**Background**

Makers of small electronic and medical parts load and unload machines by hand in clean rooms. People shed particles and tire of the work. They need a compact six-axis industrial robot arm that stands on the cell floor, handles light parts and can be wiped down. We are a small machine builder and plan 300 arms a year.

**Goals**

- Carry 3 kg, tool included, with its centre of mass up to 60 mm ahead of the tool face.
- Reach 677 mm from the turning axis to the wrist centre.
- Sweep at least 150° to each side of straight ahead.
- Turn at 150°/s or more on the first three axes and 250°/s or more on the last three.
- Return to a taught point within 0.05 mm.
- Bring nine signal wires and two 6 bar air lines to the tool end, with nothing hanging outside the arm.
- Know its position after a power cut.
- Allow greasing and routine service while bolted down.

**Constraints**

- Clean room to ISO 14644-1 class 5. The room has a suction line.
- Mass at most 45 kg, so that two people can place it.
- The base stands on a cell plate 250 mm wide, with four M10 bolts on a 190 mm square. Space behind the base is free.
- The tool face follows ISO 9409-1-31.5-4-M5.
- The existing control cabinet supplies 200 V three-phase servo power, 1 kVA in all, plus 24 V and 5 V. It connects through one power and one signal connector of 36 pins each.
- Works cost of the arm, without cabinet: 9,000 dollars.
- No single tool may cost more than 10,000 dollars. Two fitters assemble the arms by hand.

The designer's answer:

**What the arm must hold up**

The worst static case is the arm stretched out level with 3 kg, 60 mm ahead of the tool face. I put the tool face 90 mm from the bend axis, so the payload asks 3 × 9.81 × 0.15 = 4.4 N m there. The reach divides into 150 mm from the turning axis to the shoulder, 255 mm of upper arm, and a forearm 265 mm long that is offset by 60 mm: 150 + 255 + √(265² + 60²) = 677 mm.

I estimate 28 N m at the elbow, with the forearm's own weight. The shoulder adds 16.1 kg × 9.81 × 0.255 = 40 N m for all that hangs on the elbow, and 5 N m for the links, so it holds about 73 N m.

**A way through for the harness**

Nothing may hang outside, and twelve leads and hoses must pass the shoulder. I could run them through hollow motors and reducers at shoulder and elbow, with a single link between. Their sections add up to about 150 mm², and at one-third filling that needs a 24 mm bore through both drives. That means two more special motors, with their guide tubes and seals, and the cost aim speaks against it.

Instead I split the upper arm in two. A solid link, 15 mm thick, takes the torque from the shoulder reducer to the elbow. A hollow link on the other side rides on 50 × 65 × 7 ball bearings and carries the harness through hubs of 42 mm bore. Halfway along, the drive link is 80 mm wide, so the shoulder's 176 N m peak bends it with 6 × 176,000 / (15 × 80²) = 11 MPa.

The forearm roll leaves no way round, so that axis alone gets a hollow motor. Its guide tube ends in mouths of 19.5 mm bore. The seven lines inside fill 96 of 299 mm², which leaves room to draw their plugs through.

**Six drives**

Each axis has a servo motor with a brake and absolute encoder, and a strain wave reducer with a crossed roller bearing. Planetary gears would be cheaper, but their backlash works against 0.05 mm at 677 mm. I take the rated torque as the motor's, through the ratio at 70 %, or the reducer's limit where that is lower.

- Turning: 0.64 × 120 × 0.7 = 54 N m, which I rate at 53, with 160 peak. There is no gravity to hold. Stretched out, the arm has an estimated 6 kg m², so the peak gives about 27 rad/s² and reaches 210°/s in some 0.14 s.
- Shoulder: the motor could give 106 N m, and the reducer limits it to 87, against 73 needed.
- Elbow: 0.32 × 160 × 0.7 = 36 N m, which I rate at 35, against 28.
- Roll: 22 N m, against about 5 with the wrist bent square.
- Bend: the reducer's 5.4 N m, against 4.4 for the payload and a few tenths for the wrist itself.
- Flange: 3.7 N m, again the reducer's limit. A centred tool asks almost nothing.

The motors add up to 800 W at their shafts. Turning and shoulder alone, at peak torque and full speed, give 160 × 3.67 + 176 × 2.97 = 1,110 W before losses. That is over the cabinet's 1 kVA, so the controller must limit how they speed up together, and this limit is still to be worked out.

The turning motor could stand in the base under its reducer, but then the arm must be unbolted to reach it. I stand it upright in the turret. Motor and adapter lift out through a 112 mm hatch while the arm stays bolted down.

The bend motor is 84 mm long and would stick out of the fork if it lay on the bend axis. It lies across the fork's bridge and drives the reducer by a toothed belt with equal pulleys.

For the flange I considered a second belt and a bevel pair. The belt would take the cheek that the harness needs, and the bevels add play. So a 50 W motor sits in the wrist, behind its reducer. The wrist reaches 68 mm behind its pivot, screw heads included, and much of its weight balances.

**Keeping dust in**

A lip seal closes the turning axis on a hardened sleeve. V-rings run on bright stainless rings at shoulder and elbow, and lip seals close roll and the driven side of bend. The room's suction draws air in through two filters on the fork, along the harness and out at the base, so leakage at the joints tends inward.

**Castings without dies**

The turret would need a 240 × 335 × 256 mm block, 56 kg of aluminium, if milled from solid. Its room is wider than the hatch, so a steel die core could not come out, and a die for a piece of this size would break the tooling limit. All ten large pieces are therefore sand castings in A356, with draft on most walls and with stock on the seats. The walls are 8 mm round the turret's motor room and 6 to 7 mm on most of the elbow block.

Rings, hubs and caps are turned from bar. Brackets and flat plates are laser cut, so they need no tools. Motors, reducers, bearings, seals, belt, connectors and screws are bought, as are two stick-on eyes for the fork's tips.

**Stops that are spent**

At full speed the turning arm holds about 40 J. A bolt under the turret's rim meets a mild steel finger at 174°, which bends and is renewed. At the shoulder, a steel dog upsets soft aluminium buffers. The elbow's ring has a lug that meets two bolts. The wrist axes rely on the controller's limits.

**Sixteen lines through up to five joints**

The drum is 217 mm across. A connector on its side would reach 108 + 3 + 20 = 131 mm from the middle, past the edge of a 250 mm plate, so the connectors sit on a box at the rear. The harness loops round the pedestal inside the drum, guarded by a coil spring, and rises through the turret's floor. Clips, clamps and ties hold it on both sides of the joints. A cell on a small board behind the connector plate keeps the encoders' counts, and the plate draws out on the loop's slack when the cell is changed.

**Building and servicing it**

The fitters press the reducers' dowels into the bare mating pieces first, so that force never passes through a reducer's bearing. They build the drives on the bench, fit turret and shoulder, and lower the turret onto its pedestal. Wrist, fork and elbow go together as one module. The drive link joins it to the shoulder, and the cable link follows. Then they thread the harness, plug it in and close the covers. Grease points are on the outside, under covers that unscrew, or in the tool face.

**Check against the brief**

- Payload: met on static torque at every axis. The shoulder has 87 N m for 73 and the bend axis 5.4 for about 4.8. Load tests are still to be done.
- Reach: met, 677 mm.
- Sweep: met, 170° each way for 150°.
- Speed: reached by the ratings, with 170°/s the slowest of the first three axes and 300°/s the slowest of the last. The elbow motor must run at 225 / 6 × 160 = 6,000 rpm for its 225°/s. With the arm stretched out and 70 % efficiency, that takes 28 N m × 3.93 rad/s / 0.7 = 157 W from a 100 W motor, and even 150°/s takes 105 W. It can only be brief, and the shoulder's 150°/s takes 273 of its 300 W. Speed under full load isn't shown: the motors' heat over a work cycle has to be worked out, with a stronger elbow motor if it is too much, and then tested.
- Repeatability, clean-room class and wiping down: to be tested.
- Tool lines: missed, as a twelve-core cable and two hoses run inside the arm only as far as the fork. They end in a socket and two ports there, so the tool's own leads cross the last two joints outside. To take them inside, the flange axis needs a hollow motor and reducer, which cost more, lengthen the wrist and load a bend axis that has only 0.6 N m to spare. Before release the buyer must tell me whether leads outside the wrist may stand, or whether I should work out that drive, which the model doesn't have.
- Position after a power cut: met. The encoders would lose their counts with the power, so a 3.6 V cell, which snaps into a holder on the board, keeps them. At 0.12 mA, the 2 Ah usual for its size last 16,700 hours.
- Service while bolted down: met for greasing, the cell and the turning motor. Changing the turning reducer means unbolting the base, as its output screws go in from below.
- Mass: met by estimate, 38 kg plus harness and grease, about 39 kg of 45.
- Base width: met, 222 mm over the foot's pads, of 250.
- Floor bolts, tool face and cabinet connections: met, with four 12 mm holes on a 190 mm square, four M5 threads on a 31.5 mm circle, and two 36-pin connectors. Six motors with four cores and a brake pair each fill the power one. The 1 kVA stays open.
- Assembly by two fitters: to be tried.
- Cost: not costed, nor are the patterns against their 10,000 dollars; both need quotes. Standard motors on five axes and sand patterns instead of dies serve it.

Some weak spots stay open. The turret's bearing takes 313 N m of tilt, and sees an estimated 290 with weight, full turning speed and the shoulder's peak together, which is too close for an estimate. A full-speed run into a shoulder buffer, 6.7 kN × 60 mm = 400 N m, exceeds that for a moment, so the bearing needs a check afterwards. The turning reducer must get a stronger bearing, with both loads worked out anew. Buffers with a longer, softer stroke would ease only the second. The flange axis has no separate seal, and the stick-on eyes add edges that can hold dust, so both belong in the particle test. The tool flange's earth path crosses a moving joint, and a greased bearing is no sure conductor. The drive link needs a bond too, which isn't drawn, as the upper arm's earth lead ends on the cable link. Before release the flange must get an earth conductor of its own, which stays connected when the tool is unplugged and goes whichever way the buyer chooses for the tool's leads, as the solid flange motor leaves none inside. The elbow's seal ring is slow to machine. One M2.5 head in the tool flange has only 0.15 mm of room all round. Hands wipe the covers and leads lie along the brackets, so the drawings ask for every edge of the laser-cut pieces to be broken by 0.3 mm, at the price of some bench time. The flange's earthing is missed until its own conductor is worked out, and the model doesn't have that yet. The stops are worked out by hand and not yet tried.

design.py (build123d, millimetres) builds the pieces and their assembly, and ends with product, the parts list, where each made piece names the folder of its shop programs. Its other words: bodies: what moves as one, the first standing still; joins: how the copies of a body hold; joints: a tree, each at 0 in the pose drawn; couples: gears, screws, belts and cables; cables: drawn only; order: each copy with the way it comes from, and how far; show: about six seconds of the product at work; stands: false if it is held, hung or bolted down; mounted: what a wall, door or bench holds; yearly: how many are made in a year; spec: the ratings, loads, sizes and flows of such a product; turn: leaves its place by turning; drives: what moves each axis; tools: tool points with their payload. Part 1 of 5:

FILE: design.py
"""Six-axis clean-room robot arm: 3 kg payload, 677 mm reach, 39 kg.

Each link has its own frame: x along the shoulder and elbow axes, z along the link, -y to the front.
"""
import math
from collections import namedtuple
from functools import cache

from build123d import *


# ---------------------------------------------------------------- axes and pose
SHOULDER_OFFSET, SHOULDER_HEIGHT, UPPER_ARM, ELBOW_OFFSET, FOREARM, FLANGE_FACE = 150, 300, 255, 60, 265, 90
TURN, LEAN, FOLD, BEND, SPIN = -17.5, 39.5, 75, 83.5, 30  # turret from the front, upper arm back from upright, forearm and wrist from straight, flange

# ---------------------------------------------------------------- shop standards
PITCH = {2.5: 0.45, 3: 0.5, 4: 0.7, 5: 0.8, 6: 1, 8: 1.25, 16: 1.5, 20: 1.5}
CLEAR = {2.5: 2.9, 3: 3.4, 4: 4.5, 5: 5.5, 6: 6.6, 8: 9}
HEAD = {2.5: (4.5, 2), 3: (5.5, 2.5), 4: (7, 3), 5: (8.5, 4), 6: (10, 5), 8: (13, 6)}  # ISO 4762: head diameter, key
LEAD_IN, PILOT_PLAY, BEARING_FIT, DRAFT = 0.5, 0.04, 0.01, 1
BOND_PLAY, SETTING_PLAY = 0.03, 0.1  # for retaining compound; for a bearing holder that finds its line before its screws are tightened
CENTRING_PLAY, DOWEL_GRIP = 0.01, 0.01  # between ground faces that centre a wave generator; of a dowel in the piece that keeps it
GASKET, GASKET_SHEET = 1, 1.2  # squeezed, and as cut
DOWEL_LENGTH, DOWEL_PLAY, MASTER_PIN, MASTER_DEPTH = {3: 8, 4: 10}, 0.02, 3, 4  # a gauge pin through two reamed holes sets each axis to zero
OUTPUT_DOWEL_PLAY = 0.06  # in a reducer's output, which takes its pilot and its dowel at once
BRACKET_T, BRACKET_R = 3.04, 4
GREASE_M, GREASE_WAY = 6, 3

# ---------------------------------------------------------------- bought drive units
Gear = namedtuple("Gear", "flange_d flange_t body_d housing length out_d pcd n m out_pcd out_n out_m bore pitch_d spline recess_d shaft_d dowel")  # dowel: diameter, radius, degrees
GEAR_25 = Gear(107, 10, 86, 43, 46, 58, 96, 8, 5, 42, 8, 8, 20, 63.5, 10, 80, 11, (4, 25, 0))
GEAR_20 = Gear(93, 9, 72, 35, 38, 46, 82, 6, 5, 32, 8, 6, 16, 50.8, 8, 62, 8, (3, 20, 0))
FLAT_32 = Gear(112, 40, 112, 40, 43, 78, 102, 10, 5, 57, 10, 8, 30, 81.3, 11, 88, 11, (4, 34, 0))  # the flat units are ordered with these hole patterns
FLAT_20 = Gear(70, 27, 70, 27, 29, 53, 62, 6, 3, 44, 6, 4, 35, 50.8, 8, 54, 30, (3, 22, 0))
FLAT_14 = Gear(55, 23, 55, 23, 25, 39, 48, 6, 3, 30, 4, 4, 13, 35.6, 6, 38, 8, (3, 15, 22.5))
RECESS, SPIGOT, HOUSING_SINK, SHAFT_FLAT = 2, 1.8, 3.3, 0.5
Motor = namedtuple("Motor", "frame corner_d flange_t pcd m pilot_d stator brake_d brake encoder_d encoder plug_top shaft_d shoulder shaft end_m bore")
MOTOR_300 = Motor(60, 80, 6, 70, 5, 50, 56, 56, 21, 34, 14, 37, 11, 10, 21.7, 5, 0)
MOTOR_200 = Motor(60, 80, 6, 70, 5, 50, 48, 56, 23, 38, 17, 37, 11, 18, 30.7, 5, 0)
MOTOR_100 = Motor(38, 52, 5, 45, 3, 30, 48, 36, 22, 34, 18, 26, 8, 10, 19.7, 4, 0)
MOTOR_50 = Motor(38, 52, 5, 45, 3, 30, 42, 36, 24, 34, 18, 26, 8, 9, 16.7, 4, 0)
MOTOR_HOLLOW = Motor(50, 65, 5, 58, 3, 42, 30, 48, 20, 46, 16, 30, 30, 10, 21, 0, 24)
MOTOR_PILOT, ADAPTER_T, PLUG = 2.5, 9, (10, 10, 6)  # plug: width, length, offset from the middle
ROTOR_SEAL, ROTOR_TAIL = (28, 35, 4), 28  # the hollow motor's shaft runs on to a seal in the reducer's output, and out through the sealed cap of its encoder
GREASE_Z = -3.5  # the grease ways in the adapters, from the reducer's rear face

# ---------------------------------------------------------------- base
FOOT, FOOT_T, FOOT_R, FOOT_PITCH, DATUM_PAD = 218, 13, 14, 190, (50, 2)
FOOT_HOLE, FOOT_SPOT, DOWELS, EARTH_BOLT = 12, (22, 1.5), [(-95, -76), (95, 76)], (-98, 68)
DRUM_R, DRUM_TOP, DRUM_ROOM_R = 108.5, 122, 97
BOX_W, BOX_LOW, BOX_TOP, BOX_END, BOX_ROOM = 146, 4, 104, 178, (122, 78, 8)
BOX_MID = (BOX_LOW + BOX_TOP) / 2
PLATE_SCREWS = [(x, z) for x in (-66.5, 66.5) for z in (-30, 30)] + [(15, -44), (15, 44)]
PEDESTAL_R, PEDESTAL_TOP, PEDESTAL_PLATE, PEDESTAL_ROOM_R = 44, 84, 70, 37
STOP_FINGER, STOP_FOOT, STOP_T, STOP_SEAT, STOP_SCREWS = (13, 108.5, 136.5), (46, 20), 6.35, 115.5, (13, 37)  # the finger's width, tip and root; its foot's reach and width
TURN_SEAL, SLEEVE_BORE = (180, 200, 13), 174
PLATE_T, PLATE_SIZE = 3.04, (143, 97, 5)
PORT, PORT_AT, PORT_HOLE, PORT_SCREWS_R = (34, 20, 40), (-48, -15), 11, 13.5  # the hole behind the port is too small for a finger
MAIN_CONNECTOR, MAIN_CUT, MAIN_SCREWS, MAIN_AT = (34, 64, 20), (26, 44), (24, 54), [(2, -3), (40, -3)]
USER_AT, BOARD_X, BOARD_HOLES, BOARD_SIZE, POST = (-27, 27), -44, [(8.5, -31), (-8.5, 31)], (26, 70, 1.6), 20
EARTH_STUD, AIR_AT = (-8, 33.5), [(40, 34.5), (52, 34.5)]
BASE_BRACKET_AT, BASE_BRACKET_W, BASE_BRACKET_SCREWS, BASE_CLIP_AT = (-22, -36), 16, (15, 28), (25, 71)  # the clip's screw: across and along the bracket's arm
BOARD_POSTS, BOARD_PLUG = [(BOARD_X + x, y) for x, y in BOARD_HOLES], (4, 28)
CELL_PLUS, HOLDER_PEGS = (-2, 13), (10.425, 27.375)  # a holder for a 17 x 34 cell: its plus pin, and its pegs from there
CELL, CELL_HOLDER = (17, 34), (19.5, 42, 12, 1)  # the holder's width, length and height, and the cell's height over the board

# ---------------------------------------------------------------- turret
RIM_R, RIM_LOW, RIM_TOP, RIM_HOLES_R = 120, 123, 134, 114.5
RIM_HOLES = [0, 20, -20, 50, -50, 80, -80, 110, -110, 140, -140]  # degrees from the front: places for stop bolts
SKIRT = [(105, RIM_TOP), (76, 215)]
TURRET_HALF, TURRET_FRONT, TURRET_CORNER, TURRET_REAR_R, TURRET_LOW, TURRET_TOP, TURRET_WALL = 88, 108, (59, 86), 100, 152, 266, 8
WEB_HALF, WEB = 53, [(-60, 175), (-100, 175), (-108, 190), (-165, 250), (-150, 300), (-125, 320), (-70, 255)]
WEB_ROOM = [(-60, 186), (-93, 186), (-158, 255), (-150, 300), (-131, 314), (-74, 247)]
PAD_HALF, PAD = 37, [(-150, 300), (-196, 280), (-162, 239), (-140, 244)]
BARREL_R, BARREL_ROOM_R, SWELL_R, SWELL, SHOULDER_ENDS = 52, 43, 65, (26, 54), (-61, 71)
TURRET_FLOOR, TRACK_LOW, TRACK_BORE, CABLE_SLOT, TURN_MASTER = 136, 109, 166, (70, 24, 8), 160  # the slot's radius, width and half angle; degrees from the front
TURN_ADAPTER_D, TURN_ADAPTER_T, TURN_ADAPTER_PCD, FLOOR_BORE, TURN_PORTS_R = 110, 6, 100, 88.5, 38  # the adapter passes clear through the floor into the reducer
HATCH, HATCH_T, HATCH_BORE, HATCH_SCREWS, HATCH_NOTCH = 134, 4, 112, (61.5, 6, 0), (20, 66, 30)  # finger notches: diameter, radius, degrees
SIDE_PLUGS, SIDE_BOSS, SIDE_SCREWS = [(-5, 233), (-5, 197)], (25, 1.5), [(-54, 220), (-68, 206)]
TURRET_BRACKET_AT, TURRET_BRACKET_SIZE, TURRET_CLIP_AT = (-42, 213), (24, 32, 16), (-4, 48)  # foot's width and length, arm's width
VENT_BOSS, SHOULDER_VENT = (14, 66), (-35, 30)  # the boss's diameter and its end's distance from the axis; degrees from below, and the radius at which the way opens

# ---------------------------------------------------------------- upper arm
LINK_R, LINK_REAR, LINK_SEAM, LINK_INNER, LINK_CROWN, LINK_FLOOR, LINK_WALL = (48, 46), 6, -110, -93, 5, -99, 6
LINK_BOSS_R, LINK_BOSS_ENDS, LINK_BOSS_WEB, LINK_POCKET = 44.5, (-84, -72), 7, 70
POCKET_DEPTH, POCKET_FACED, POCKET_BOSS_R = 26, 6.3, (6.2, 6.9)  # two cover screws' bosses run down the wall of the elbow's pocket
LINK_PIP = (-41, 207)
COVER_FACE, COVER_WALL, COVER_SEAT, SCALLOP = -138, 4, -117, 9
LINK_SCREWS = [(-35, -23), (-41.5, 125), (-37, 270), (36, 268), (0.5, 125), (40, -12)]
CLAMP_AT, CLAMP_MID, CLAMP_PITCH, CLAMP_SIZE, CLAMP_PAD = (65, 185), -20.5, 32, (41.5, 10, 3.04), (23, 10, 3)
BOND_SCREW = (-4.5, 100)  # the upper arm's earth
DRIVE_R, DRIVE_REAR, DRIVE_INNER, DRIVE_OUTER = (62, 56), 21, 98, 113
DRIVE_BOSS, OUTPUT_FACE = ((92, 93), (76.5, 95)), 102  # diameter and end of each V-ring's seat; the reducers' output faces
CAP_D, CAP_T, CAP_CROWN, CAP_SEAT, CAP_SCREW_IN, CAP_SCREWS = (114, 98), (12, 9), 2, 3, 4, ((8, 0), (3, 55))  # the screws' number and phase
LINK_BOLT, ELBOW_STOPS, STOP_SLEEVE = (-16, 76), [(-48, 213), (14, 192)], (10, 8)
OUTPUT_SINK, LINK_MASTERS = (14, 2), [(61, -127.5), (52, -30)]  # the mastering holes' radius and degrees from below, with the arm upright and straight
DOG_R, DOG_FOOT, DOG_HEAD, DOG_FLANK, DOG_PITCH, DOG_SPOT = 61.5, (32, 9, 10), 5, 24, 14, 0.5  # the shoulder's stop dog: its foot's length, width and depth; its flanks' degrees
V_RING_BODY, V_RING_FITTED, V_RING_GROOVE, V_RING_PRESS = (6, 6.8), 8, 7.5, 0.3  # type A, 11 wide when free: the body's height and width, and the room that it gets; its track is unbroken to 18 over the seat's diameter

# ---------------------------------------------------------------- joint rings and hollow hubs
SHOULDER_RINGS, ELBOW_RINGS = (130, 130, 79, 92), (108, 110, 87, 94)  # spacer and seal ring diameters, and where each ends
SHOULDER_RING_SCREWS, ELBOW_RING_SCREWS = (59.5, 8, 30), (50.3, 12, 15)  # M5 and M3: their friction holds 500 and 200 N m at the stops
RingDowels = namedtuple("RingDowels", "d length depth r angles")  # tight in the casting, and spaced so that a ring goes on one way only
SHOULDER_DOWELS, ELBOW_DOWELS = RingDowels(5, 24, 9, SHOULDER_RING_SCREWS[0], (52.5, 187.5)), RingDowels(3, 18, 6, ELBOW_RING_SCREWS[0], (0, 150))
ELBOW_LUG = (67, 8, 41)  # reach, width, degrees from the forearm; it reaches past the stop bolts' centres, and lies behind the block
SHOULDER_STOPS, SHOULDER_LUG = (48, 153), (56.5, 5, 11)  # degrees back and forward of upright; each lug's inner radius, height and length
BUFFER_R, BUFFER, BUFFER_TAB, BUFFER_HEEL, BUFFER_HOLE, BUFFER_THREAD = 60, (32, 5, 7.94), (10, 9), 3.5, 5.5, 5.5  # the bar's length, height and thickness; its tab's length and depth
SUPPORT_D, SUPPORT_SPIGOTS, SUPPORT_LIP, SUPPORT_FACES, SUPPORT_LENGTHS = 106, (84, 72), (60, 3), (-76, -64), (18, 15)
SUPPORT_SCREWS_R, SUPPORT_PHASES, JACK_HOLES = 47.5, (90, 30), [(6, 165), (4, -15)]  # thread, degrees from the first screw
SUPPORT_BEARING, PIVOT_BEARING, INPUT_BEARING, TAIL_BEARING = (50, 65, 7), (40, 52, 7), (8, 16, 5), (6, 13, 5)
HUB_FLANGE, HUB_BORE, HUB_SHOULDER, HUB_SPIGOT, HUB_LENGTH, HUB_SCREWS = (69, 7), 42, (54, 11), 5, 24, (30.5, 4, 45)
SHAFT_CLIP = (47, 2, 2.15)  # DIN 471 50: groove diameter, clip, groove width

# ---------------------------------------------------------------- elbow block
ELBOW_R, ELBOW_ROOM_R, ELBOW_ENDS = 55, 45, (-56, 81)
BLOCK_SIDES, BLOCK_CHIN, BLOCK_BACK, BLOCK_TOP, BLOCK_REAR, BLOCK_WALL = (-57, 79), 18, 121, 54, -72, 7
ROLL_BOSS_R, ROLL_TOP, INDEX_LUG = 55.5, 66, (114, 10, 62, -36, 4)
ROLL_SEAL, ROLL_ADAPTER_D, ROLL_LEDGE, ROLL_BORE, ROLL_SCREWS = (85, 100, 9), 84, (27, 35), 66, (37.5, 4, 45)
ELBOW_TWIST, ELBOW_VENT, ROLL_PORTS, ROLL_PORTS_R, ROLL_PORT_THREAD, ROLL_MASTERS = 45, (-60, 24), (0, 80), 23.5, 8, (56.5, 76)  # the elbow drive's plugs face the rear cover
REAR_OPENING, REAR_COVER, REAR_MID, REAR_SCREWS = (76, 84, 10), (108, 98, 7, 4.76), 69.5, (92, 80)
ROLL_RING_D, ROLL_RING_LOW, FORK_SCREWS, FORK_PILOT, FORK_DOWEL = 112, 67, (48, 6, 0), 56, (4, 48, 270)
TUBE_STOCK, TUBE_D, TUBE_GRIP, TUBE_LOW, TUBE_TOP, TUBE_MOUTH = (22.225, 1.24), 22, 0.03, -40, 84, (19.5, 3, 2.5)  # beyond each end, a mouth: bore, length and radius
TUBE_BUSH, BUSH_FLANGE, BUSH_GRIP, BUSH_PLAY, BUSH_END_PLAY = 28, (32, 3), 0.06, 0.3, 1
SHELF_R, SHELF_TOP, SHELF_T, SHELF_SPOT = 20, -34, 8, (34, 2)  # the cast shelf behind the roll motor that holds the bush

# ---------------------------------------------------------------- fork
FORK_SIDES, FORK_R, FORK_GAP, FORK_LOW, NECK_LOW, NECK_R, NECK_TOP = (-60, 64), 40, 39, 88, 81, 53, 152
BRIDGE_EDGE, BRIDGE_TOP, BRIDGE_FLAT, BRIDGE_BLEND, NECK_BLEND = 163, 177, 22, 6, 5
TUNNEL, TUNNEL_MID, CHEEK_FLOOR, CHEEK_CHANNEL = (66, 74, 18), 132, 46, 60
FORK_COVER_SCREWS = [(-35.5, 97), (35.5, 97), (-35.5, 200), (35.5, 200), (9, 301)]
BELT_COVER_FACE, BELT_COVER_FLAT, BELT_COVER_RIM, BELT_SCALLOP, SMALL_SCALLOP = -76, 18, 3, 12, 7
CABLE_COVER_T, BULGE_LOW, BULGE_TOP, BULGE_HALF, BULGE_FACE = 6, 135, 258, 30, 99
TOOL_SOCKET_AT, AIR_INLETS = (84, 12), [(78, -20), (90, -20)]
FILTERS_AT, BEND_MASTERS = [(-14, 200), (14, 200)], [(-47, 230), (-12, 230)]
BEND_SEAT, BEND_MOTOR_Z, MOTOR_WINDOW, MOTOR_PLATE, PLATE_SLOTS = -54, 135, (42, 54, 139), (62, 46, 3.04), (25.5, 3)
INPUT_HOUSING, INPUT_SCREWS, BEND_PORTS_R = (69, 7), (31, 4, 45), 19
TAIL_END_PLAY, TAIL_RELIEF = 0.2, (11, 1)  # the wrist's web backs the tail bearing's outer ring, and is relieved over its inner ring
PULLEY_TEETH, BELT_PITCH, BELT_W, PULLEY_W, PULLEY_X = 30, 2, 6, 8.5, -63
PIVOT_FLANGE, PIVOT_BORE, PIVOT_SCREWS = (56, 3), 32, (24.5, 4, 45)
PIVOT_SHOULDER, PIVOT_END_PLAY = 42, 0.3  # the shoulder keeps the bearing in the warm wrist
EYE_D, PUPIL_D, EYE_X, EYE_ANGLE = 50, 27, (-63, 68), 40

# ---------------------------------------------------------------- wrist
WRIST_HALF, WRIST_R, WRIST_FLAT, WRIST_SIDE, WRIST_REAR, WRIST_FRONT = 36, 40, 26, 16, -59, 42
WRIST_BOSS_R, WRIST_BOSS_END, WRIST_ROOM, WRIST_WEB = 35, 37.5, (-22, 29, 27), -24
WRIST_SCREWS, WRIST_COVER_T, BEND_SEAL, WRIST_LUG = (39, 68), 4.76, (55, 63, 5), (-33.5, -51, 8, 30)  # the lug's place, width and top
NOSE_PILOT, NOSE_PLATE_TOP, NOSE_RING_D, NOSE_RING_TOP, NOSE_GEAR = 58, 48, 70, 58, 50
NOSE_COLLAR, NOSE_HOLES = (62, 52), (31, 8, 22.5)  # the bright collar's bore and top
NOSE_SPIGOT, NOSE_VENT = (53, 2), (4, 5.5, 45.2)  # the spigot's bore and length; the vent's thread, its depth and its height
FLANGE_D, FLANGE_PCD, FLANGE_RECESS, FLANGE_PIN, FLANGE_NECK = 40, 31.5, (20, 6), (5, 7), 4  # ISO 9409-1-31.5-4-M5: 40 h8, recess 20 H7, pin 5 H7

# ---------------------------------------------------------------- harness clips
Clip = namedtuple("Clip", "bundle reach m width band legs")
LINED_CLIP, NYLON_CLIP, CLIP_BOSS, FORK_CLIP_AT = Clip(20, 17, 5, 12, 2.3, 1.6), Clip(8, 12, 4, 10, 1.2, 2.4), (12, 3), (-5, 199)
TIE_POST, POST_HOLE, POST_WAIST = (6.35, 50), 6.4, (4.5, 42, 6)  # the waist's diameter, middle and width
TIE_STRAP, TIE_HEAD = (4.8, 1.3), (5.6, 8, 7.9)
ELBOW_POST, FORK_POST = (-44, 54, BLOCK_REAR), (45, 10, 83)  # the foot of each post that the harness is tied to

# ---------------------------------------------------------------- frames
ON, UNDER = (Align.CENTER, Align.CENTER, Align.MIN), (Align.CENTER, Align.CENTER, Align.MAX)
FLIP, TO_X, FROM_X = Rot(180, 0, 0), Rot(0, 90, 0), Rot(0, -90, 0)
SHOULDER_AXIS = Pos(0, -SHOULDER_OFFSET, SHOULDER_HEIGHT)
ELBOW_AXIS, ROLL_AXIS, BEND_AXIS = Pos(0, 0, UPPER_ARM), Pos(0, ELBOW_OFFSET, 0), Pos(0, 0, FOREARM)
LINK_ENDS = (Pos(0, 0, 0), ELBOW_AXIS)
BASE = Rot(0, 0, 90)  # the robot faces +x
TURRET = BASE * Rot(0, 0, TURN)
ARM = TURRET * SHOULDER_AXIS * Rot(-LEAN, 0, 0)
ELBOW = ARM * ELBOW_AXIS * Rot(FOLD, 0, 0)
FORK = ELBOW * ROLL_AXIS
WRIST = FORK * BEND_AXIS * Rot(BEND, 0, 0)
FLANGE = WRIST * Rot(0, 0, SPIN)
# Each reducer's frame stands on its rear face, z toward its output.
GEAR_1 = Pos(0, 0, RIM_LOW + RECESS) * FLIP
GEAR_2 = Pos(OUTPUT_FACE - GEAR_25.length, 0, 0) * TO_X
GEAR_3 = Pos(OUTPUT_FACE - GEAR_20.length, 0, 0) * TO_X
GEAR_4 = Pos(0, 0, ROLL_LEDGE[1] + ADAPTER_T)
GEAR_5 = Pos(BEND_SEAT, 0, 0) * TO_X
GEAR_6 = Pos(0, 0, NOSE_GEAR)
PLATE = Location(Plane((0, BOX_END + GASKET, BOX_MID), x_dir=(1, 0, 0), z_dir=(0, -1, 0)))  # the connector plate's inner face, z into the box


def up(z):
    return Pos(0, 0, z)


def on_x(x, y=0, z=0):
    """A face that looks toward +x."""
    return Pos(x, y, z) * TO_X


def off_x(x, y=0, z=0):
    """A face that looks toward -x."""
    return Pos(x, y, z) * FROM_X


def circle_of(r, n, phase=0):
    return [Rot(0, 0, phase + 360 * k / n) * Pos(r, 0, 0) for k in range(n)]


def grid_of(w, h):
    return [Pos(x * w / 2, y * h / 2, 0) for x in (-1, 1) for y in (-1, 1)]


def at(face, pattern):
    return [face * spot for spot in pattern]


def housing_holes(gear):
    return circle_of(gear.pcd / 2, gear.n, 180 / gear.n)


def output_holes(gear):
    return circle_of(gear.out_pcd / 2, gear.out_n, 180 / gear.out_n)


def output_threads(gear):
    return [(gear.out_m, hole) for hole in output_holes(gear)]


def spoke(r, angle):
    return Rot(0, 0, angle) * Pos(r, 0, 0)


def dowel_spot(gear):
    return spoke(*gear.dowel[1:])


def retaining_holes(gear):
    """For the two screws that keep reducer and adapter together until the drive is in its barrel."""
    return circle_of(gear.pcd / 2, 2)


def ring_dowel_spots(pins):
    return [spoke(pins.r, angle) for angle in pins.angles]


def motor_holes(motor):
    return circle_of(motor.pcd / 2, 4, 45)


# ---------------------------------------------------------------- features
def holes(places, d, depth):
    with Locations(*places):
        Cylinder(d / 2, depth, align=UNDER, mode=Mode.SUBTRACT)


def tapped(places, m, depth):
    """Blind threads, drilled three pitches deeper."""
    holes(places, m, depth)
    holes(places, m - PITCH[m], depth + 3 * PITCH[m])


def sunk(places, m, depth, sink, d=None):
    """Clearance holes with a counterbore for a cap screw."""
    holes(places, CLEAR[m], depth)
    holes(places, d or 2 * m, sink)


def dowel_depth(d):
    return DOWEL_LENGTH[d] / 2 + 0.5


def dowel_hole(place, d, play=DOWEL_PLAY):
    """Each dowel is tight in one piece and slides in the other."""
    holes([place], d + play, dowel_depth(d))


def master_hole(place, depth=MASTER_DEPTH):
    holes([place], MASTER_PIN + DOWEL_PLAY, depth)


def radial(r, angle, z):
    """A face that looks away from the z axis."""
    return up(z) * spoke(r, angle) * TO_X


def seat(face, steps):
    """A stepped bore under a face: (diameter, from, to), and True where it has a lead-in."""
    for d, start, end, *lead_in in steps:
        holes([face * up(-start)], d, end - start)
        if lead_in:
            with Locations(face * up(-start)):
                Cone(d / 2 - LEAD_IN, d / 2 + LEAD_IN, 2 * LEAD_IN, align=UNDER, mode=Mode.SUBTRACT)


def half_section(points):
    """The section of a round piece: (r, z), with a chamfer as a third figure, or a radius if that is negative."""
    with BuildSketch(Plane.XZ) as section:
        Polygon(*[p[:2] for p in points], align=None)
        for r, z, size in (p for p in points if len(p) == 3):
            corner = section.vertices().sort_by_distance((r, z, 0))[0]
            chamfer(corner, size) if size > 0 else fillet(corner, -size)
    return section.sketch


def side_plane(x):
    return Plane.YZ.offset(x)


def rounded(outline, r):
    """The outline with a radius at each corner that points outward."""
    return Face(outline.face().outer_wire().offset_2d(-r).offset_2d(r))


# ================================================================ base
BASE_TOP_SEAT = [(TURN_SEAL[1], 0, TURN_SEAL[2], True)]
PEDESTAL_SEAT = [(FLAT_32.out_d, 0, RECESS, True)]
PEDESTAL_SPOT = [(2 * PEDESTAL_ROOM_R - 2, -2, 2)]
FOOT_HOLES = at(up(FOOT_T), grid_of(FOOT_PITCH, FOOT_PITCH))
TURN_OUTPUT_SCREWS = at(up(PEDESTAL_PLATE) * FLIP, output_holes(FLAT_32))
STOP_MID, STOP_PAD = STOP_FINGER[2] + STOP_FOOT[1] / 2, (STOP_FOOT[0] - 2, STOP_FOOT[1])
STOP_PAD_FACE, STOP_SPOTS = Pos(sum(STOP_SCREWS) / 2, STOP_MID, STOP_SEAT), [Pos(x, STOP_MID, STOP_SEAT) for x in STOP_SCREWS]
TURN_MASTER_SPOT = spoke(RIM_HOLES_R, TURN_MASTER - 90)


@cache
def base_body():
    with BuildPart() as base:
        with BuildSketch(Plane.XY.offset(BOX_LOW)):
            Circle(DRUM_R)
        extrude(amount=DRUM_TOP - BOX_LOW, taper=1)
        with BuildSketch(Plane.XZ):
            with Locations((0, BOX_LOW)):
                Trapezoid(BOX_W, BOX_TOP - BOX_LOW, 89, align=(Align.CENTER, Align.MIN))
            fillet(vertices().group_by(Axis.Y)[-1], 6)
        extrude(amount=-BOX_END)
        fillet([e for e in base.edges(Select.NEW) if e.center().Z > BOX_LOW + 1 and 1 < e.center().Y < DRUM_R], 5)
        with BuildPart():
            revolve(half_section([(0, 0), (FOOT, 0), (FOOT, FOOT_T), (DRUM_R - 0.1, FOOT_T, -4), (DRUM_R - 0.4, FOOT_T + 10), (0, FOOT_T + 10)]), Axis.Z)
            with BuildSketch(Plane.XY.offset(BOX_LOW)):
                RectangleRounded(FOOT, FOOT, FOOT_R)
            extrude(amount=FOOT_T + 10, both=True, taper=1.5 * DRAFT, mode=Mode.INTERSECT)
        with BuildSketch():
            Rectangle(FOOT + 2 * DATUM_PAD[1], DATUM_PAD[0])
            with Locations((0, -DATUM_PAD[1])):
                Rectangle(DATUM_PAD[0], FOOT)
        extrude(amount=FOOT_T)
        with BuildSketch(STOP_PAD_FACE):
            RectangleRounded(*STOP_PAD, 3)
        extrude(amount=BOX_TOP - 1 - STOP_SEAT, taper=-1.5)
    return base.part


@cache
def base_room():
    with BuildPart() as room:
        revolve(half_section([(PEDESTAL_R + 3, FOOT_T, -5), (DRUM_ROOM_R + 2, FOOT_T, -5), (DRUM_ROOM_R, DRUM_TOP), (DRUM_ROOM_R, DRUM_TOP + 10),
                              (0, DRUM_TOP + 10), (0, PEDESTAL_TOP), (PEDESTAL_R, PEDESTAL_TOP)]), Axis.Z)
        with BuildSketch(Plane.XZ.offset(-60)):
            with Locations((0, BOX_MID)):
                RectangleRounded(*BOX_ROOM)
        extrude(amount=60 - BOX_END - 10)
    return room.part


PEDESTAL_ROOM = [(0, -10), (PEDESTAL_ROOM_R + 3, -10), (PEDESTAL_ROOM_R, PEDESTAL_PLATE - 2, -4), (0, PEDESTAL_PLATE - 2)]


def make_base():
    with BuildPart() as base:
        add(base_body())
        add(base_room(), mode=Mode.SUBTRACT)
        revolve(half_section(PEDESTAL_ROOM), Axis.Z, mode=Mode.SUBTRACT)
        seat(up(PEDESTAL_PLATE - 2) * FLIP, PEDESTAL_SPOT)
        seat(up(DRUM_TOP), BASE_TOP_SEAT)
        seat(up(PEDESTAL_TOP), PEDESTAL_SEAT)
        holes(TURN_OUTPUT_SCREWS, CLEAR[FLAT_32.out_m], 15)
        dowel_hole(up(PEDESTAL_TOP - RECESS) * dowel_spot(FLAT_32), FLAT_32.dowel[0], -DOWEL_GRIP)
        holes(STOP_SPOTS, 8, STOP_SEAT - BOX_MID - BOX_ROOM[1] / 2)
        master_hole(up(BOX_TOP) * TURN_MASTER_SPOT)
        holes(FOOT_HOLES, FOOT_HOLE, FOOT_T)
        holes(FOOT_HOLES, *FOOT_SPOT)
        holes([Pos(*p, FOOT_T) for p in DOWELS], 6.02, FOOT_T)
        holes([Pos(*EARTH_BOLT, FOOT_T)], 8, FOOT_T)
        holes([Pos(*EARTH_BOLT, FOOT_T + 4)], 17, 4 + FOOT_SPOT[1])
        tapped([PLATE * Pos(*p, GASKET) * FLIP for p in PLATE_SCREWS], 4, 9)
    return base.part


def make_stop_finger():
    """The rim's bolt meets it. At full speed and reach it bends by 11 mm under 3.7 kN, which takes up the arm's 40 J, and is then renewed."""
    (width, tip, root), (reach, foot) = STOP_FINGER, STOP_FOOT
    with BuildPart() as finger:
        with BuildSketch():
            Polygon((-width / 2, tip), (width / 2, tip), (width / 2, root), (reach, root), (reach, root + foot), (width / 2, root + foot), (-width / 2, root + foot - width), align=None)
            fillet(vertices(), 2)
        extrude(amount=STOP_T)
        holes([spot * up(STOP_T - STOP_SEAT) for spot in STOP_SPOTS], CLEAR[8], STOP_T)
    return finger.part


BEND_START = BRACKET_R + BRACKET_T
Bracket = namedtuple("Bracket", "width foot arm foot_holes foot_m clip")  # the outline of the arm, and the holes, are measured from the outer corner


def leg_outline(width, corners):
    """One leg of a bracket, from the end of its bend."""
    with BuildSketch() as outline:
        Polygon((-width / 2, BEND_START), (width / 2, BEND_START), *corners, align=None)
        fillet([v for v in vertices() if v.Y > BEND_START + 1], 2.5)
    return outline.sketch


def foot_outline(bracket):
    return leg_outline(bracket.width, [(bracket.width / 2, bracket.foot), (-bracket.width / 2, bracket.foot)])


def foot_spots(bracket):
    return [Pos(*p, 0) * FLIP for p in bracket.foot_holes]


def clip_spot(bracket):
    return Pos(bracket.clip[0], BRACKET_T, bracket.clip[1]) * Rot(-90, 0, 0)


def bent_bracket(bracket):
    """The foot lies on z = 0 and the arm on y = 0; a clip of the harness is screwed inside the arm."""
    with BuildPart() as angle:
        with BuildSketch(side_plane(0)), Locations((BEND_START, BEND_START)):
            Circle(BEND_START)
            Circle(BRACKET_R, mode=Mode.SUBTRACT)
            Rectangle(BEND_START, BEND_START, align=Align.MAX, mode=Mode.INTERSECT)
        extrude(amount=bracket.width / 2, both=True)
        extrude(foot_outline(bracket), amount=BRACKET_T, dir=(0, 0, 1))
        extrude(Plane.XZ * leg_outline(bracket.width, bracket.arm), amount=BRACKET_T, dir=(0, 1, 0))
        holes(foot_spots(bracket), bracket.foot_m, BRACKET_T)
        holes([clip_spot(bracket)], LINED_CLIP.m, BRACKET_T)
    return angle.part


def base_bracket():
    half, (across, along) = BASE_BRACKET_W / 2, BASE_CLIP_AT
    arm = [(half, 18), (across + half, 18 + across), (across + half, along + half), (across - half, along + half), (across - half, 24 + across), (-half, 24)]
    return Bracket(BASE_BRACKET_W, BASE_BRACKET_SCREWS[1] + 6, arm, [(0, y) for y in BASE_BRACKET_SCREWS], 4, BASE_CLIP_AT)


BASE_BRACKET, BASE_BRACKET_PLACE = base_bracket(), Pos(*BASE_BRACKET_AT, 0)


def make_base_bracket():
    """It holds the harness to the connector plate, so that the plate draws out on the slack of the loop round axis 1."""
    return bent_bracket(BASE_BRACKET)


def connector_outline():
    with BuildSketch() as outline:
        RectangleRounded(*PLATE_SIZE)
        with Locations(*PLATE_SCREWS):
            Circle(CLEAR[4] / 2, mode=Mode.SUBTRACT)
    return outline.sketch


MAIN_SCREW_SPOTS = [Pos(*p, 0) * s for p in MAIN_AT for s in grid_of(*MAIN_SCREWS)]
PORT_SCREW_SPOTS = at(Pos(*PORT_AT, 0), circle_of(PORT_SCREWS_R, 3))


def make_connector_plate():
    with BuildPart() as plate:
        with BuildSketch():
            add(connector_outline())
            with Locations(*MAIN_AT):
                RectangleRounded(*MAIN_CUT, 2, mode=Mode.SUBTRACT)
            with Locations(PORT_AT):
                Circle(PORT_HOLE / 2, mode=Mode.SUBTRACT)
        extrude(amount=-PLATE_T)
        holes(MAIN_SCREW_SPOTS, 3, PLATE_T)
        holes(PORT_SCREW_SPOTS + [Pos(*p, 0) for p in BOARD_POSTS], CLEAR[3], PLATE_T)
        holes([Pos(*USER_AT, 0)], 16.2, PLATE_T)
        holes([Pos(*EARTH_STUD, 0)] + [BASE_BRACKET_PLACE * Pos(*p, 0) for p in BASE_BRACKET.foot_holes], CLEAR[4], PLATE_T)
        holes([Pos(*p, 0) for p in AIR_AT], 5, PLATE_T)
    return plate.part


def make_plate_gasket():
    with BuildPart() as gasket:
        with BuildSketch():
            add(connector_outline())
            RectangleRounded(*BOX_ROOM, mode=Mode.SUBTRACT)
        extrude(amount=GASKET_SHEET)
    return gasket.part


PORT_PROFILE = [(PORT[1] / 2, 0), (PORT[0] / 2, 0, 0.3), (PORT[0] / 2, PORT[2], 1.5), (PORT[1] / 2, PORT[2], 1)]


def make_suction_port():
    with BuildPart() as port:
        revolve(half_section(PORT_PROFILE), Axis.Z)
        tapped(at(FLIP, circle_of(PORT_SCREWS_R, 3)), 3, 6)
    return port.part


def make_battery_board():
    with BuildPart() as board:
        with BuildSketch():
            RectangleRounded(*BOARD_SIZE[:2], 2)
            with Locations(*BOARD_HOLES, *[(CELL_PLUS[0], CELL_PLUS[1] - peg) for peg in HOLDER_PEGS]):
                Circle(1.6, mode=Mode.SUBTRACT)
        extrude(amount=BOARD_SIZE[2])
    return board.part


# ================================================================ turret
def turret_plan(inset, z):
    half, front, (corner_x, corner_y) = TURRET_HALF - inset, TURRET_FRONT - inset, TURRET_CORNER
    corner_x, corner_y = corner_x - inset / 3, corner_y - inset / 2
    with BuildSketch(Plane.XY.offset(z)) as plan:
        Circle(TURRET_REAR_R - inset)
        Rectangle(2 * half, RIM_R, align=(Align.CENTER, Align.MIN), mode=Mode.INTERSECT)
        Polygon((-corner_x, -front), (corner_x, -front), (half, -corner_y), (half, 0), (-half, 0), (-half, -corner_y), align=None)
        fillet([v for v in vertices() if abs(v.Y) > 1 and abs(v.X) > 1], 20 - inset)
    return plan.sketch


def barrel_section(points):
    """Half a barrel about x: (x, r), with a radius as a third figure."""
    return TO_X * half_section([(r, x, *[-b for b in bend]) for x, r, *bend in points])


SLEEVE_SEAT, SHOULDER_VENT_SPOT = SLEEVE_BORE - SETTING_PLAY, SHOULDER_AXIS * GEAR_2 * radial(VENT_BOSS[1], SHOULDER_VENT[0], GREASE_Z)


@cache
def turret_body():
    with BuildPart() as turret:
        extrude(turret_plan(0, TURRET_LOW), amount=TURRET_TOP - TURRET_LOW)
        fillet(turret.edges().group_by(Axis.Z)[-1] + turret.edges().group_by(Axis.Z)[0], 11)
        revolve(half_section([(0, RIM_LOW), (RIM_R, RIM_LOW), (RIM_R, RIM_TOP, -2.5), (*SKIRT[0], -4), SKIRT[1], (0, SKIRT[1][1])]), Axis.Z)
        fillet(turret.edges(Select.NEW), 10)
        with BuildPart(mode=Mode.PRIVATE) as web:
            with BuildSketch(side_plane(-WEB_HALF)):
                Polygon(*WEB[::-1], align=None)
            extrude(amount=2 * WEB_HALF)
            fillet(web.edges().filter_by(Axis.X, reverse=True), 7)
        add(web.part)
        fillet(turret.edges(Select.NEW), 6)
        with BuildPart():
            with BuildSketch(side_plane(-PAD_HALF)):
                Polygon(*PAD, align=None)
            extrude(amount=2 * PAD_HALF)
            fillet(edges(), 4)
        barrel = [(SHOULDER_ENDS[0], 0), (SHOULDER_ENDS[0], BARREL_R), (SWELL[0], BARREL_R, 25), (SWELL[1], SWELL_R, 25), (SHOULDER_ENDS[1], SWELL_R), (SHOULDER_ENDS[1], 0)]
        add(revolve(SHOULDER_AXIS * barrel_section(barrel), Axis(SHOULDER_AXIS.position, (1, 0, 0)), mode=Mode.PRIVATE))
        with Locations(*[off_x(1 - TURRET_HALF, *p) for p in SIDE_PLUGS]):
            Cone(SIDE_BOSS[0] / 2 + 1, SIDE_BOSS[0] / 2 - 0.5, SIDE_BOSS[1] + 1, align=ON)
        revolve(half_section([(TRACK_BORE / 2, RIM_LOW), (TRACK_BORE / 2, TRACK_LOW), (SLEEVE_SEAT / 2, TRACK_LOW, LEAD_IN), (SLEEVE_SEAT / 2, RIM_LOW)]), Axis.Z)
        with Locations(SHOULDER_VENT_SPOT):
            Cone(VENT_BOSS[0] / 2 + 2, VENT_BOSS[0] / 2, 10, align=UNDER)
    return turret.part


@cache
def turret_room():
    low, shoulder_seat = TURRET_LOW + 12, OUTPUT_FACE - GEAR_25.length - ADAPTER_T
    with BuildPart() as room:
        extrude(turret_plan(TURRET_WALL, low), amount=TURRET_TOP - 11 - low)
        fillet(room.edges().group_by(Axis.Z)[-1] + room.edges().group_by(Axis.Z)[0], 5)
        revolve(half_section([(0, TURRET_FLOOR + 2), (93, TURRET_FLOOR + 2, -5), (79, low + 4), (0, low + 4)]), Axis.Z)
        with BuildSketch(side_plane(TURRET_WALL - WEB_HALF)):
            Polygon(*WEB_ROOM[::-1], align=None)
        extrude(amount=WEB_HALF - TURRET_WALL + SWELL[0])
        bore = [(SHOULDER_ENDS[0] + 12, 0), (SHOULDER_ENDS[0] + 12, BARREL_ROOM_R, 3), (shoulder_seat - 17, BARREL_ROOM_R, 3), (shoulder_seat - 17, 0)]
        add(revolve(SHOULDER_AXIS * barrel_section(bore), Axis(SHOULDER_AXIS.position, (1, 0, 0)), mode=Mode.PRIVATE))
    return room.part


def gear_seat(gear, end, far_seat):
    """The seat of a reducer and its adapter in the end of a barrel, and a passage for the boring head to the far seat."""
    depth = end - (OUTPUT_FACE - gear.length - ADAPTER_T)
    return [(gear.flange_d, 0, depth, True), (far_seat + 0.6, depth, depth + 20)]


SHOULDER_DRIVE_FACE, SHOULDER_SUPPORT_FACE = SHOULDER_AXIS * on_x(SHOULDER_ENDS[1]), SHOULDER_AXIS * off_x(SHOULDER_ENDS[0])
SHOULDER_SEAT = gear_seat(GEAR_25, SHOULDER_ENDS[1], SUPPORT_SPIGOTS[0])
SUPPORT_SEATS = [[(spigot, 0, 15, True)] for spigot in SUPPORT_SPIGOTS]
HATCH_SEAT = [(HATCH + 1, -1, HATCH_T + GASKET), (HATCH_BORE, 0, 13)]
FLOOR_SEAT = [(FLAT_32.flange_d + PILOT_PLAY, 0, RECESS, True), (FLOOR_BORE, RECESS, TURRET_FLOOR + 2 - RIM_LOW, True)]
RIM_SPOTS = [Rot(0, 0, a) * Pos(0, -RIM_HOLES_R, RIM_LOW) * FLIP for a in RIM_HOLES]
HATCH_SPOTS = at(up(TURRET_TOP - HATCH_T - GASKET), circle_of(*HATCH_SCREWS))
NOTCH_SPOTS = at(up(TURRET_TOP), circle_of(HATCH_NOTCH[1], 2, HATCH_NOTCH[2]))
TURN_ADAPTER_SCREWS = circle_of(TURN_ADAPTER_PCD / 2, FLAT_32.n // 2)  # between the reducer's screws


def cable_slot():
    r, width, half = CABLE_SLOT
    with BuildSketch() as slot:
        SlotArc(Edge.make_circle(r, start_angle=-90 - half, end_angle=half - 90), width)
    return slot.sketch

def make_turret():
    with BuildPart() as turret:
        add(turret_body())
        add(turret_room(), mode=Mode.SUBTRACT)
        seat(up(TURRET_TOP), HATCH_SEAT)
        seat(up(RIM_LOW) * FLIP, FLOOR_SEAT)
        holes([up(TURRET_FLOOR + 4)], TURN_ADAPTER_D + 2, 4)
        holes(at(GEAR_1, housing_holes(FLAT_32) + TURN_ADAPTER_SCREWS), FLAT_32.m, 15)
        extrude(up(RIM_LOW) * cable_slot(), amount=TURRET_FLOOR + 3 - RIM_LOW, dir=(0, 0, 1), mode=Mode.SUBTRACT)
        master_hole(up(RIM_TOP) * TURN_MASTER_SPOT, RIM_TOP - RIM_LOW)
        holes(NOTCH_SPOTS, HATCH_NOTCH[0], HATCH_T + GASKET)
        holes([SHOULDER_VENT_SPOT], GREASE_M, VENT_BOSS[1] - GEAR_25.flange_d / 2 + 1)
        holes(RIM_SPOTS, 6, RIM_TOP - RIM_LOW)
        holes(HATCH_SPOTS, 4, 8)
        seat(SHOULDER_DRIVE_FACE, SHOULDER_SEAT)
        holes([SHOULDER_DRIVE_FACE * up(25)], 2 * SWELL_R + 3, 25)
        tapped(at(SHOULDER_DRIVE_FACE * up(-SHOULDER_SEAT[0][2]), housing_holes(GEAR_25)), GEAR_25.m, 12)
        tapped(at(SHOULDER_DRIVE_FACE, circle_of(*SHOULDER_RING_SCREWS)), 5, 11)
        holes(at(SHOULDER_DRIVE_FACE, ring_dowel_spots(SHOULDER_DOWELS)), SHOULDER_DOWELS.d - DOWEL_GRIP, SHOULDER_DOWELS.depth)
        seat(SHOULDER_SUPPORT_FACE, SUPPORT_SEATS[0])
        tapped(at(SHOULDER_SUPPORT_FACE, circle_of(SUPPORT_SCREWS_R, 3, SUPPORT_PHASES[0])), 4, 7)
        holes([off_x(-TURRET_HALF - SIDE_BOSS[1], *p) for p in SIDE_PLUGS], 16, 12)
        holes([off_x(-TURRET_HALF, *p) for p in SIDE_SCREWS], CLEAR[5], 10)
    return turret.part


SLEEVE_PROFILE = [(SLEEVE_BORE / 2, TRACK_LOW, 0.3), (TURN_SEAL[0] / 2, TRACK_LOW, 1.5), (TURN_SEAL[0] / 2, RIM_LOW, 0.3), (SLEEVE_BORE / 2, RIM_LOW, LEAD_IN)]


def make_seal_sleeve():
    """The hardened and ground track of the turn seal."""
    with BuildPart() as sleeve:
        revolve(half_section(SLEEVE_PROFILE), Axis.Z)
    return sleeve.part


def turret_bracket():
    (width, foot, narrow), (across, along) = TURRET_BRACKET_SIZE, TURRET_CLIP_AT
    arm = [(width / 2, 16), (across + narrow / 2, 16 + width - narrow), (across + narrow / 2, along + narrow / 2), (-width / 2, along + narrow / 2)]
    return Bracket(width, foot, arm, [(z - TURRET_BRACKET_AT[1], TURRET_BRACKET_AT[0] - y) for y, z in SIDE_SCREWS], 5, TURRET_CLIP_AT)


TURRET_BRACKET, TURRET_BRACKET_PLACE = turret_bracket(), Location(Plane((TURRET_WALL - TURRET_HALF, *TURRET_BRACKET_AT), x_dir=(0, 0, 1), z_dir=(1, 0, 0)))


def make_turret_bracket():
    """It comes in on the harness, and is screwed from outside."""
    return bent_bracket(TURRET_BRACKET)


HATCH_PROFILE = [(0, 0), (HATCH / 2, 0, 0.3), (HATCH / 2, HATCH_T, 0.8), (0, HATCH_T)]


def make_turret_hatch():
    with BuildPart() as hatch:
        revolve(half_section(HATCH_PROFILE), Axis.Z)
        holes(at(up(HATCH_T), circle_of(*HATCH_SCREWS)), CLEAR[4], HATCH_T)
    return hatch.part


def make_hatch_gasket():
    with BuildPart() as gasket:
        Cylinder(HATCH / 2, GASKET_SHEET, align=ON)
        Hole(HATCH_BORE / 2)
        holes(at(up(GASKET_SHEET), circle_of(*HATCH_SCREWS)), CLEAR[4], GASKET_SHEET)
    return gasket.part


# ================================================================ motor adapters
def adapter_profile(gear, motor, d, play=0.2, gap=6):
    bore, pilot, spigot = gear.shaft_d / 2 + gap, motor.pilot_d / 2, (gear.recess_d - PILOT_PLAY) / 2
    r = (d - play) / 2
    return [(bore, 3 - ADAPTER_T), (pilot, 3 - ADAPTER_T), (pilot, -ADAPTER_T, LEAD_IN), (r, -ADAPTER_T, 0.8), (r, 0, LEAD_IN), (spigot, 0), (spigot, SPIGOT, LEAD_IN), (bore, SPIGOT)]


TURN_FLANGE = RIM_LOW + RECESS - TURRET_FLOOR
TURN_MOTOR, TURN_PILOT, TURN_BORE = TURN_FLANGE - TURN_ADAPTER_T, (FLAT_32.recess_d - CENTRING_PLAY) / 2, MOTOR_200.pilot_d / 2
TURN_ADAPTER = [(TURN_BORE, TURN_MOTOR, LEAD_IN), (TURN_ADAPTER_D / 2, TURN_MOTOR, 0.8), (TURN_ADAPTER_D / 2, TURN_FLANGE, 0.3), (TURN_PILOT, TURN_FLANGE), (TURN_PILOT, SPIGOT, LEAD_IN), (TURN_BORE, SPIGOT, LEAD_IN)]
SHOULDER_ADAPTER = adapter_profile(GEAR_25, MOTOR_300, GEAR_25.flange_d)
ELBOW_ADAPTER = adapter_profile(GEAR_20, MOTOR_100, GEAR_20.flange_d)
ROLL_ADAPTER = adapter_profile(FLAT_20, MOTOR_HOLLOW, ROLL_ADAPTER_D, PILOT_PLAY, 4.5)
TURN_PORTS, RETAINING_SINK = at(up(TURN_MOTOR) * FLIP, circle_of(TURN_PORTS_R, 2, 90)), 4.4


def make_turn_adapter():
    """Its spigot (h5) sits in the reducer's own recess, and is ground in one holding with the motor's bore (H6): the wave generator runs within 0.03.
    It comes out through the hatch with the motor and the wave generator, while the turret stays on its reducer."""
    with BuildPart() as adapter:
        revolve(half_section(TURN_ADAPTER), Axis.Z)
        holes(at(up(TURN_FLANGE), TURN_ADAPTER_SCREWS), CLEAR[5], TURN_ADAPTER_T)
        holes(at(up(SPIGOT), motor_holes(MOTOR_200)), 5, SPIGOT - TURN_MOTOR)
        holes(TURN_PORTS, GREASE_M, SPIGOT - TURN_MOTOR)  # grease inlet and vent
    return adapter.part


def grease_way(d, angle, r):
    """Two holes that meet, from the wave generator's bearing to the rim of an adapter, as (place, diameter, depth)."""
    return [(up(SPIGOT) * spoke(r, angle), GREASE_WAY + 1, SPIGOT - GREASE_Z + 2), (radial(d / 2, angle, GREASE_Z), GREASE_WAY, d / 2 - r)]


def barrel_adapter(profile, gear, motor, vent):
    with BuildPart() as adapter:
        revolve(half_section(profile), Axis.Z)
        holes(housing_holes(gear), CLEAR[gear.m], ADAPTER_T)
        holes(at(up(SPIGOT), motor_holes(motor)), motor.m, ADAPTER_T + SPIGOT)
        sunk([spot * up(-ADAPTER_T) * FLIP for spot in retaining_holes(gear)], 4, ADAPTER_T, RETAINING_SINK)
        for place, d, depth in grease_way(gear.flange_d, *vent):
            holes([place], d, depth)
    return adapter.part


def make_shoulder_adapter():
    return barrel_adapter(SHOULDER_ADAPTER, GEAR_25, MOTOR_300, SHOULDER_VENT)


def make_elbow_adapter():
    return barrel_adapter(ELBOW_ADAPTER, GEAR_20, MOTOR_100, ELBOW_VENT)


def make_roll_adapter():
    with BuildPart() as adapter:
        revolve(half_section(ROLL_ADAPTER), Axis.Z)
        holes(housing_holes(FLAT_20), 3, ADAPTER_T)
        holes(at(up(SPIGOT), motor_holes(MOTOR_HOLLOW)), 3, ADAPTER_T + SPIGOT)
        holes(circle_of(*ROLL_SCREWS), 4, ADAPTER_T)
        for angle in ROLL_PORTS:
            for place, d, depth in grease_way(ROLL_ADAPTER_D, angle, ROLL_PORTS_R):
                holes([place], d, depth)
    return adapter.part


# ================================================================ joint rings and hubs
def spacer_profile(gear, rings, start):
    bore, r, t = gear.body_d / 2 + 0.05, rings[0] / 2, rings[2] - start
    return [(bore, 1, LEAD_IN), (gear.flange_d / 2, 1), (gear.flange_d / 2, 0), (r, 0, 0.4), (r, t, 0.4), (bore, t, LEAD_IN)]


def seal_ring_profile(gear, rings, r):
    bore, t = gear.body_d / 2 + 0.05, rings[3] - rings[2]
    return [(bore, 0, LEAD_IN), (r, 0, 0.4), (r, t, 0.4), (bore, t, LEAD_IN)]


SHOULDER_SPACER, ELBOW_SPACER = spacer_profile(GEAR_25, SHOULDER_RINGS, SHOULDER_ENDS[1]), spacer_profile(GEAR_20, ELBOW_RINGS, ELBOW_ENDS[1])
SHOULDER_RING_T, ELBOW_RING_T = (rings[3] - rings[2] for rings in (SHOULDER_RINGS, ELBOW_RINGS))
SHOULDER_SEAL_RING = seal_ring_profile(GEAR_25, SHOULDER_RINGS, SHOULDER_RINGS[1] / 2)
SHOULDER_SEAL_RING[2:3] = [(SHOULDER_RINGS[1] / 2, SHOULDER_RING_T + SHOULDER_LUG[1], 0.4), (SHOULDER_LUG[0], SHOULDER_RING_T + SHOULDER_LUG[1], 0.4), (SHOULDER_LUG[0], SHOULDER_RING_T)]
ELBOW_SEAL_RING = seal_ring_profile(GEAR_20, ELBOW_RINGS, ELBOW_LUG[0] + 1)
SHOULDER_SINK, SHOULDER_SPOT, ELBOW_SINK, SUPPORT_SINK = 5.4, 9, 3.4, 4.4


def make_shoulder_spacer():
    with BuildPart() as ring:
        revolve(half_section(SHOULDER_SPACER), Axis.Z)
        holes(at(up(10), circle_of(*SHOULDER_RING_SCREWS)), CLEAR[5], 10)
        holes(at(up(10), ring_dowel_spots(SHOULDER_DOWELS)), SHOULDER_DOWELS.d + DOWEL_PLAY, 10)
    return ring.part


def make_elbow_spacer():
    with BuildPart() as ring:
        revolve(half_section(ELBOW_SPACER), Axis.Z)
        holes(at(up(10), circle_of(*ELBOW_RING_SCREWS)), CLEAR[3], 10)
        holes(at(up(10), ring_dowel_spots(ELBOW_DOWELS)), ELBOW_DOWELS.d + DOWEL_PLAY, 10)
    return ring.part


# Each buffer lies along the rim of the shoulder's ring: its angle from below, and the way round in which its tip points.
BUFFER_WAYS = [(180 - side * (stop + DOG_FLANK), side) for stop, side in zip(SHOULDER_STOPS, (1, -1))]
BUFFER_FLOOR, TAB_MID, NOTCH_DEPTH = BUFFER_R - BUFFER[2] / 2, BUFFER_HEEL + (BUFFER_TAB[0] - BUFFER[0]) / 2, BUFFER_TAB[1] + 0.3
BUFFER_SPOTS = [up(SHOULDER_RING_T) * spoke(BUFFER_R, angle) * Location(Plane.YZ) * Rot(0, 90 - 90 * side, 0) for angle, side in BUFFER_WAYS]
BUFFER_SCREWS = [Rot(0, 0, angle) * on_x(BUFFER_FLOOR, side * TAB_MID, SHOULDER_RING_T - BUFFER_TAB[1] / 2) for angle, side in BUFFER_WAYS]
BUFFER_HOLE_SPOT = Pos(TAB_MID, -BUFFER_TAB[1] / 2, BUFFER[2] / 2)


def shoulder_lugs():
    """What is left standing of the ring's rim, behind each buffer's heel."""
    with BuildSketch() as lugs:
        with Locations(*[Rot(0, 0, angle) * Pos(SHOULDER_LUG[0], -side * (BUFFER[0] + SHOULDER_LUG[2]) / 2) for angle, side in BUFFER_WAYS]):
            RectangleRounded(18, SHOULDER_LUG[2], 1)
    return lugs.sketch


def buffer_notches():
    with BuildSketch() as notches:
        with Locations(*[Rot(0, 0, angle) * Pos(BUFFER_FLOOR, side * TAB_MID) for angle, side in BUFFER_WAYS]):
            RectangleRounded(13, BUFFER_TAB[0] + 2 * BUFFER_HEEL, BUFFER_HEEL, align=(Align.MIN, Align.CENTER))
    return notches.sketch


def make_shoulder_seal_ring():
    """Dowelled to the turret. Its two lugs back the buffers of the shoulder's stops."""
    with BuildPart() as ring:
        revolve(half_section(SHOULDER_SEAL_RING), Axis.Z)
        with BuildSketch(up(SHOULDER_RING_T)):
            Circle(SHOULDER_RINGS[1] / 2 + 1)
            add(shoulder_lugs(), mode=Mode.SUBTRACT)
        extrude(amount=SHOULDER_LUG[1], mode=Mode.SUBTRACT)
        extrude(up(SHOULDER_RING_T) * buffer_notches(), amount=NOTCH_DEPTH, dir=(0, 0, -1), mode=Mode.SUBTRACT)
        tapped(BUFFER_SCREWS, 4, BUFFER_THREAD)
        sunk(at(up(SHOULDER_RING_T), circle_of(*SHOULDER_RING_SCREWS)), 5, SHOULDER_RING_T, SHOULDER_SINK, SHOULDER_SPOT)
        holes(at(up(SHOULDER_RING_T), ring_dowel_spots(SHOULDER_DOWELS)), SHOULDER_DOWELS.d + DOWEL_PLAY, SHOULDER_RING_T)
        master_hole(up(SHOULDER_RING_T) * spoke(*LINK_MASTERS[0]))
    return ring.part


def make_stop_buffer():
    """A bar of soft aluminium that the drive link's dog upsets against a lug. It bears the drive's peak and the arm's weight (3.8 kN), and yields from 4.2 kN.
    A run at full speed with 3 kg (29 J with rotor and fall) shortens it by 5.3 mm under 6.7 kN. It is then renewed from outside; the wide hole lets its heel give too."""
    with BuildPart() as buffer:
        with BuildSketch():
            Rectangle(*BUFFER[:2], align=(Align.CENTER, Align.MIN))
            with Locations((TAB_MID, 0)):
                Rectangle(*BUFFER_TAB, align=(Align.CENTER, Align.MAX))
            fillet(vertices().group_by(Axis.Y)[0], 2)
        extrude(amount=BUFFER[2] / 2, both=True)
        holes([BUFFER_HOLE_SPOT], BUFFER_HOLE, BUFFER[2])
    return buffer.part


def lug_outline():
    with BuildSketch() as outline:
        Circle(ELBOW_RINGS[1] / 2)
        Rectangle(ELBOW_LUG[0], ELBOW_LUG[1], align=(Align.MIN, Align.CENTER), rotation=180 - ELBOW_LUG[2])
        fillet([v for v in vertices() if v.Y > 1 and math.hypot(v.X, v.Y) < ELBOW_RINGS[1] / 2 + 0.1], 3.5)
    return outline.sketch


def make_elbow_seal_ring():
    """Dowelled to the elbow block."""
    with BuildPart() as ring:
        revolve(half_section(ELBOW_SEAL_RING), Axis.Z)
        extrude(lug_outline(), amount=ELBOW_RING_T, mode=Mode.INTERSECT)
        sunk(at(up(ELBOW_RING_T), circle_of(*ELBOW_RING_SCREWS)), 3, ELBOW_RING_T, ELBOW_SINK)
        holes(at(up(ELBOW_RING_T), ring_dowel_spots(ELBOW_DOWELS)), ELBOW_DOWELS.d + DOWEL_PLAY, ELBOW_RING_T)
        master_hole(up(ELBOW_RING_T) * spoke(*LINK_MASTERS[1]), ELBOW_RING_T)
    return ring.part


SUPPORT_SEAT_R = (SUPPORT_BEARING[1] - BEARING_FIT) / 2


def support_profile(t, length, bore):
    """Bearing housing and V-ring track; z runs from the outer face into the barrel."""
    lip, seat_r, r, spigot = SUPPORT_LIP[0] / 2, SUPPORT_SEAT_R, SUPPORT_D / 2, (bore - SETTING_PLAY) / 2
    return [(lip, 0, 0.3), (r, 0, 0.8), (r, t, 0.4), (spigot, t), (spigot, length, LEAD_IN), (seat_r, length, LEAD_IN), (seat_r, SUPPORT_LIP[1]), (lip, SUPPORT_LIP[1])]


SUPPORT_T = (SHOULDER_ENDS[0] - SUPPORT_FACES[0], ELBOW_ENDS[0] - SUPPORT_FACES[1])
SUPPORT_PROFILES = [support_profile(*sizes) for sizes in zip(SUPPORT_T, SUPPORT_LENGTHS, SUPPORT_SPIGOTS)]


def support_ring(k):
    with BuildPart() as ring:
        revolve(half_section(SUPPORT_PROFILES[k]), Axis.Z)
        sunk(at(FLIP, circle_of(SUPPORT_SCREWS_R, 3)), 4, SUPPORT_T[k], SUPPORT_SINK)
        holes(at(FLIP, circle_of(SUPPORT_SCREWS_R, 1, JACK_HOLES[k][1])), JACK_HOLES[k][0], SUPPORT_T[k])  # for a jacking screw
    return ring.part
